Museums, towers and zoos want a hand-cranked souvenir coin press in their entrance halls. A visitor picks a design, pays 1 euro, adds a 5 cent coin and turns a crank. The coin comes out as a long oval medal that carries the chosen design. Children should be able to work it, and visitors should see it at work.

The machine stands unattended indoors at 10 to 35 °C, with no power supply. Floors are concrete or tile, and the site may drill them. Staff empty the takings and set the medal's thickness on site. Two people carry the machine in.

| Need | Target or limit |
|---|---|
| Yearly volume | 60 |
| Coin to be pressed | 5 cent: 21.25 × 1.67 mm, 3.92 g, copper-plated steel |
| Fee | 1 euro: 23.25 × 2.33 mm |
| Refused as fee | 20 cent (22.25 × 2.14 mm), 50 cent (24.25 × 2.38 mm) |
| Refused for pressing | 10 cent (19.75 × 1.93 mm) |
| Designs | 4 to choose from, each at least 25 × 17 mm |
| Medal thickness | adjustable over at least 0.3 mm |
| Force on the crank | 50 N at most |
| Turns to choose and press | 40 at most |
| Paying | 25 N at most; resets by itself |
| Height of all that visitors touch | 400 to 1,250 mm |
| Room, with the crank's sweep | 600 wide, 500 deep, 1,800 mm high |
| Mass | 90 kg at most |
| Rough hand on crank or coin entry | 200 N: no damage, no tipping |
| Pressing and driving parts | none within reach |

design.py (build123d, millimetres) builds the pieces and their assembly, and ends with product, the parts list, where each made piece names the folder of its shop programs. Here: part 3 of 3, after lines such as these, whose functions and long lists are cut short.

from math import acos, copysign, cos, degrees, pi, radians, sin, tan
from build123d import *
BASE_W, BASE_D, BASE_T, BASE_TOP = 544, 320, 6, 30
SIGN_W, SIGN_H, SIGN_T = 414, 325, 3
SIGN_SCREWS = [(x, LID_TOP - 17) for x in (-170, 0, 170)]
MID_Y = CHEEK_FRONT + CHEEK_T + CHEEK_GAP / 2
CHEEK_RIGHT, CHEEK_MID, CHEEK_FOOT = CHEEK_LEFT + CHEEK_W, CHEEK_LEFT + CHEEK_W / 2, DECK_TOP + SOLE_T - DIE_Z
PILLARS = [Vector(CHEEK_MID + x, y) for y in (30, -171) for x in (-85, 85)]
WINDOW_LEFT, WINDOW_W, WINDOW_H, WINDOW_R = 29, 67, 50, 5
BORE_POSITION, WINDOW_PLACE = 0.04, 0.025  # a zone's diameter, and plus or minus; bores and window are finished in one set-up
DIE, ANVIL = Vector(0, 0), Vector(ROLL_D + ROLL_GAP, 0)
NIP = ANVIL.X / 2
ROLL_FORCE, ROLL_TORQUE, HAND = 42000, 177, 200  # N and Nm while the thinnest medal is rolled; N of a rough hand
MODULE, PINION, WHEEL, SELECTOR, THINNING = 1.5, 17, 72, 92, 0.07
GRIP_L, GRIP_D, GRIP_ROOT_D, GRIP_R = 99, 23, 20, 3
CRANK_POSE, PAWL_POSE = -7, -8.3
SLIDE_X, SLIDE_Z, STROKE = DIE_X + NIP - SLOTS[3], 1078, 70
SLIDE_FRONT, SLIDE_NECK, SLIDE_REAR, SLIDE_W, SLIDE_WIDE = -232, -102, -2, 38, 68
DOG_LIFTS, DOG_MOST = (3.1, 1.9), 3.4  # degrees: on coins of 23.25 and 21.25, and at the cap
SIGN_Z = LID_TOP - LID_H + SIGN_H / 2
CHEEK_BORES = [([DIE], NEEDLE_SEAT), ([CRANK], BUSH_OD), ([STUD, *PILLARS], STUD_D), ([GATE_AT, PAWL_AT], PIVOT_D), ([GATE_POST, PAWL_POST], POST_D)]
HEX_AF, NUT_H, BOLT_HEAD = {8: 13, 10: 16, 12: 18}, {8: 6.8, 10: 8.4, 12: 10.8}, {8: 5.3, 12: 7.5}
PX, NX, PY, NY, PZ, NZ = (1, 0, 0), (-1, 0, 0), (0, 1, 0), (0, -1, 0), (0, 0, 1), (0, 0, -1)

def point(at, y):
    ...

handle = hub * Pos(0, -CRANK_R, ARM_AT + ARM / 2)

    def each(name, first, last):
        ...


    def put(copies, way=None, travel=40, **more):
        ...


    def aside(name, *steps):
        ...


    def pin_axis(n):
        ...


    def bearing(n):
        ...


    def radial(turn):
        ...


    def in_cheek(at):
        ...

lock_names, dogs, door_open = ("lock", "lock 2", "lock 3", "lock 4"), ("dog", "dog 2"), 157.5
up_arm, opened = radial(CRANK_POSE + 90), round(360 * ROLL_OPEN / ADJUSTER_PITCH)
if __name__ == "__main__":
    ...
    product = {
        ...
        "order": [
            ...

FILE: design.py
            aside("press", put("Cheek-2"), put([*bearing(2), "Crank bush-2", "Pivot pin-2", "Spring post-2"], PY), put("Exit slide-1", NY), put(each("Exit screw", 1, 2), NY, 60),
                  put(each("Pillar", 1, 4), NY), put(each("Pillar nut", 1, 4), PY), put("@block 2", NY), put(["Thrust washer-2", "Thrust washer-4"], NY),
                  put("@die", NY, 90), put("Anvil roll-1", NY, 90), put(["Thrust washer-1", "Thrust washer-3"], NY, 80), put("@block 1", NY), put("@front cheek", NY, 80),
                  put(["Pillar nut-5", *each("Pillar cap nut", 1, 3)], NY), put("@adjuster 1", PX, 90), put("@adjuster 2", PX, 90),
                  put("Sole plate-1", NZ), put(each("Cheek screw", 1, 4), NZ),
                  put("Coupling gear-1", PY), put("Coupling gear-2", PY), put(each("End washer", 1, 2), PY), put(each("Roll nut", 1, 2), PY),
                  put("Crank shim-1", NY), put("Crank shaft-1", NY, 110), put("Crank shim-2", PY), put("Ratchet-1", PY), put("Ratchet washer-1", PY), put("Ratchet screw-1", PY),
                  put("Pawl-1", PY), put("Pivot clip-2", NX, 10), put("Lever spring-2", PY),
                  put("Stud spacer washer-1", NY, 50), put("@wheel", NY, 80), put("Stud washer-1", NY), put("Stud cap nut-1", NY),
                  put("Selector wheel-1", NY, 50), put("End washer-3", NY), put("Selector cap nut-1", NY), put(each("Design tag", 1, 8), NY),
                  put("@slide", PZ, 130), put(each("Stand screw", 1, 2), PZ, 20), put("Gate finger-1", PX, 70), put(each("Finger screw", 1, 2), PY, 70),
                  put(each("Fee chute washer", 1, 2), NX), put("@fee chute", NX, 120), put(each("Fee chute screw", 1, 2), NX)),
            aside("deck", put("Deck-1"), put("Medal chute-1", NZ), put("@press", PZ), put(each("Sole bolt", 1, 4), NZ), put(["Sole cap nut-1", "Sole cap nut-3"], path=[[0, 0, 12], [0, -60, 0]]),
                  put(["Sole cap nut-2", "Sole cap nut-4"], PZ), put("Rim-1", NY), put(each("Rim screw", 1, 2), NY)),
            aside("crank", put("Crank hub-1"), put("Crank arm-1", [-v for v in up_arm]), put("Arm screw-1", up_arm),
                  aside("grip", put("Grip screw-1"), put("Grip-1", PY, 120), put("Grip nut-1", PY)), put("@grip", NY)),
            put("Base plate-1"), aside("feet", put([*each("Foot stud", 1, 4), *each("Foot base", 1, 4)]), put(each("Foot nut", 1, 4), PZ)), put("@feet", NZ), put(each("Foot cap nut", 1, 4), PZ),
            put("@pedestal", PZ), *[put(each("Base screw", n, n + 1), path=[[0, 0, 30], [x, 0, 0], [0, 250, 0]]) for n, x in ((1, 40), (3, -40))],
            put("Cash box-1", PY, 280), put("@door", PZ, 660),
            put("@deck", PZ, 200), put(each("Deck screw", 1, 4), PZ),
            put("@back", PY), put(each("Back screw", 1, 2), PZ, 20),
            put("@case", NY, 380), *[put(each(name, n, n + 1), way) for n, way in ((1, NY), (3, NX), (5, PX)) for name in ("Case washer", "Case screw")],
            put("@crank", NY, 80), put("Hub pin-1", radial(CRANK_POSE), 28),
            put("@lid", PZ), put("@sign", PY),
            *[put(copy, path=[[x, 0, 0], [0, 0, -50], [0, 280, 0]]) for n, x in ((1, 60), (2, -60)) for copy in (f"Case washer-{n + 6}", f"Lid screw-{n}")],
            *[put(f"Sign screw-{n}", path=[[0, -30, 0], [-x / 4, 0, -50], [0, 90, 0]]) for n, (x, _) in enumerate(SIGN_SCREWS, 1)],
            put("@hatch", path=[[0, 0, 20], [0, 60, 0]], turn={"at": pin_axis(3), "axis": NZ, "angle": 90}),  # hung open, swung shut, and then locked
        ],
        "show": [
            {"move": {"slider": 36, **dict(zip(dogs, DOG_LIFTS))}, "seconds": 0.4}, {"move": {"slider": STROKE}, "seconds": 0.45},
            {"move": {"slider": 30}, "seconds": 0.35}, {"move": {"slider": 0, **dict.fromkeys(dogs, 0)}, "seconds": 0.2},
            {"move": {"crank": 2160}, "seconds": 5, "steady": True},
        ],
        "tolerances": {
            # The pillars' spigots set one cheek to the other, so the bearing seats and the blocks' window are held to the pillars' bores
            "Cheek": {"datums": [[CHEEK_MID, CHEEK_FOOT / 2, 0], in_cheek(PILLARS[0]), in_cheek(PILLARS[-1])],
                      "features": [*[{"at": in_cheek(at), "d": d, "size": "H7", "position": BORE_POSITION} for places, d in CHEEK_BORES[:3] for at in places],
                                   *[{"at": in_cheek(Vector(ANVIL.X, side * WINDOW_H / 2)), "place": WINDOW_PLACE} for side in (-1, 1)]]},
        },
        "spec": {
            "work": [{"drive": "crank", "by": "arm", "out": "die", "travel": round(360 * PINION / WHEEL * PINION / SELECTOR, 1), "newtons": 1000 * ROLL_TORQUE}],
            "loads": [{"joint": "die", "newton_metres": ROLL_TORQUE},
                      *[{"on": roll, "newtons": ROLL_FORCE, "way": way, "at": point(Vector(NIP, 0), MID_Y)} for roll, way in (("Die roll-1", NX), ("Anvil roll-1", PX))],
                      *[{"on": "Grip-1", "newtons": HAND, "way": way, "at": list((handle * Pos(0, 0, NUT_H[8] + GRIP_L / 2)).position)} for way in (NZ, NY)],
                      {"on": "Slide body-1", "newtons": HAND, "way": NZ, "at": [SLIDE_X, SLIDE_FRONT, SLIDE_Z]}],
            "size": [BASE_W, None, SIGN_Z + SIGN_H / 2],
        },
    }
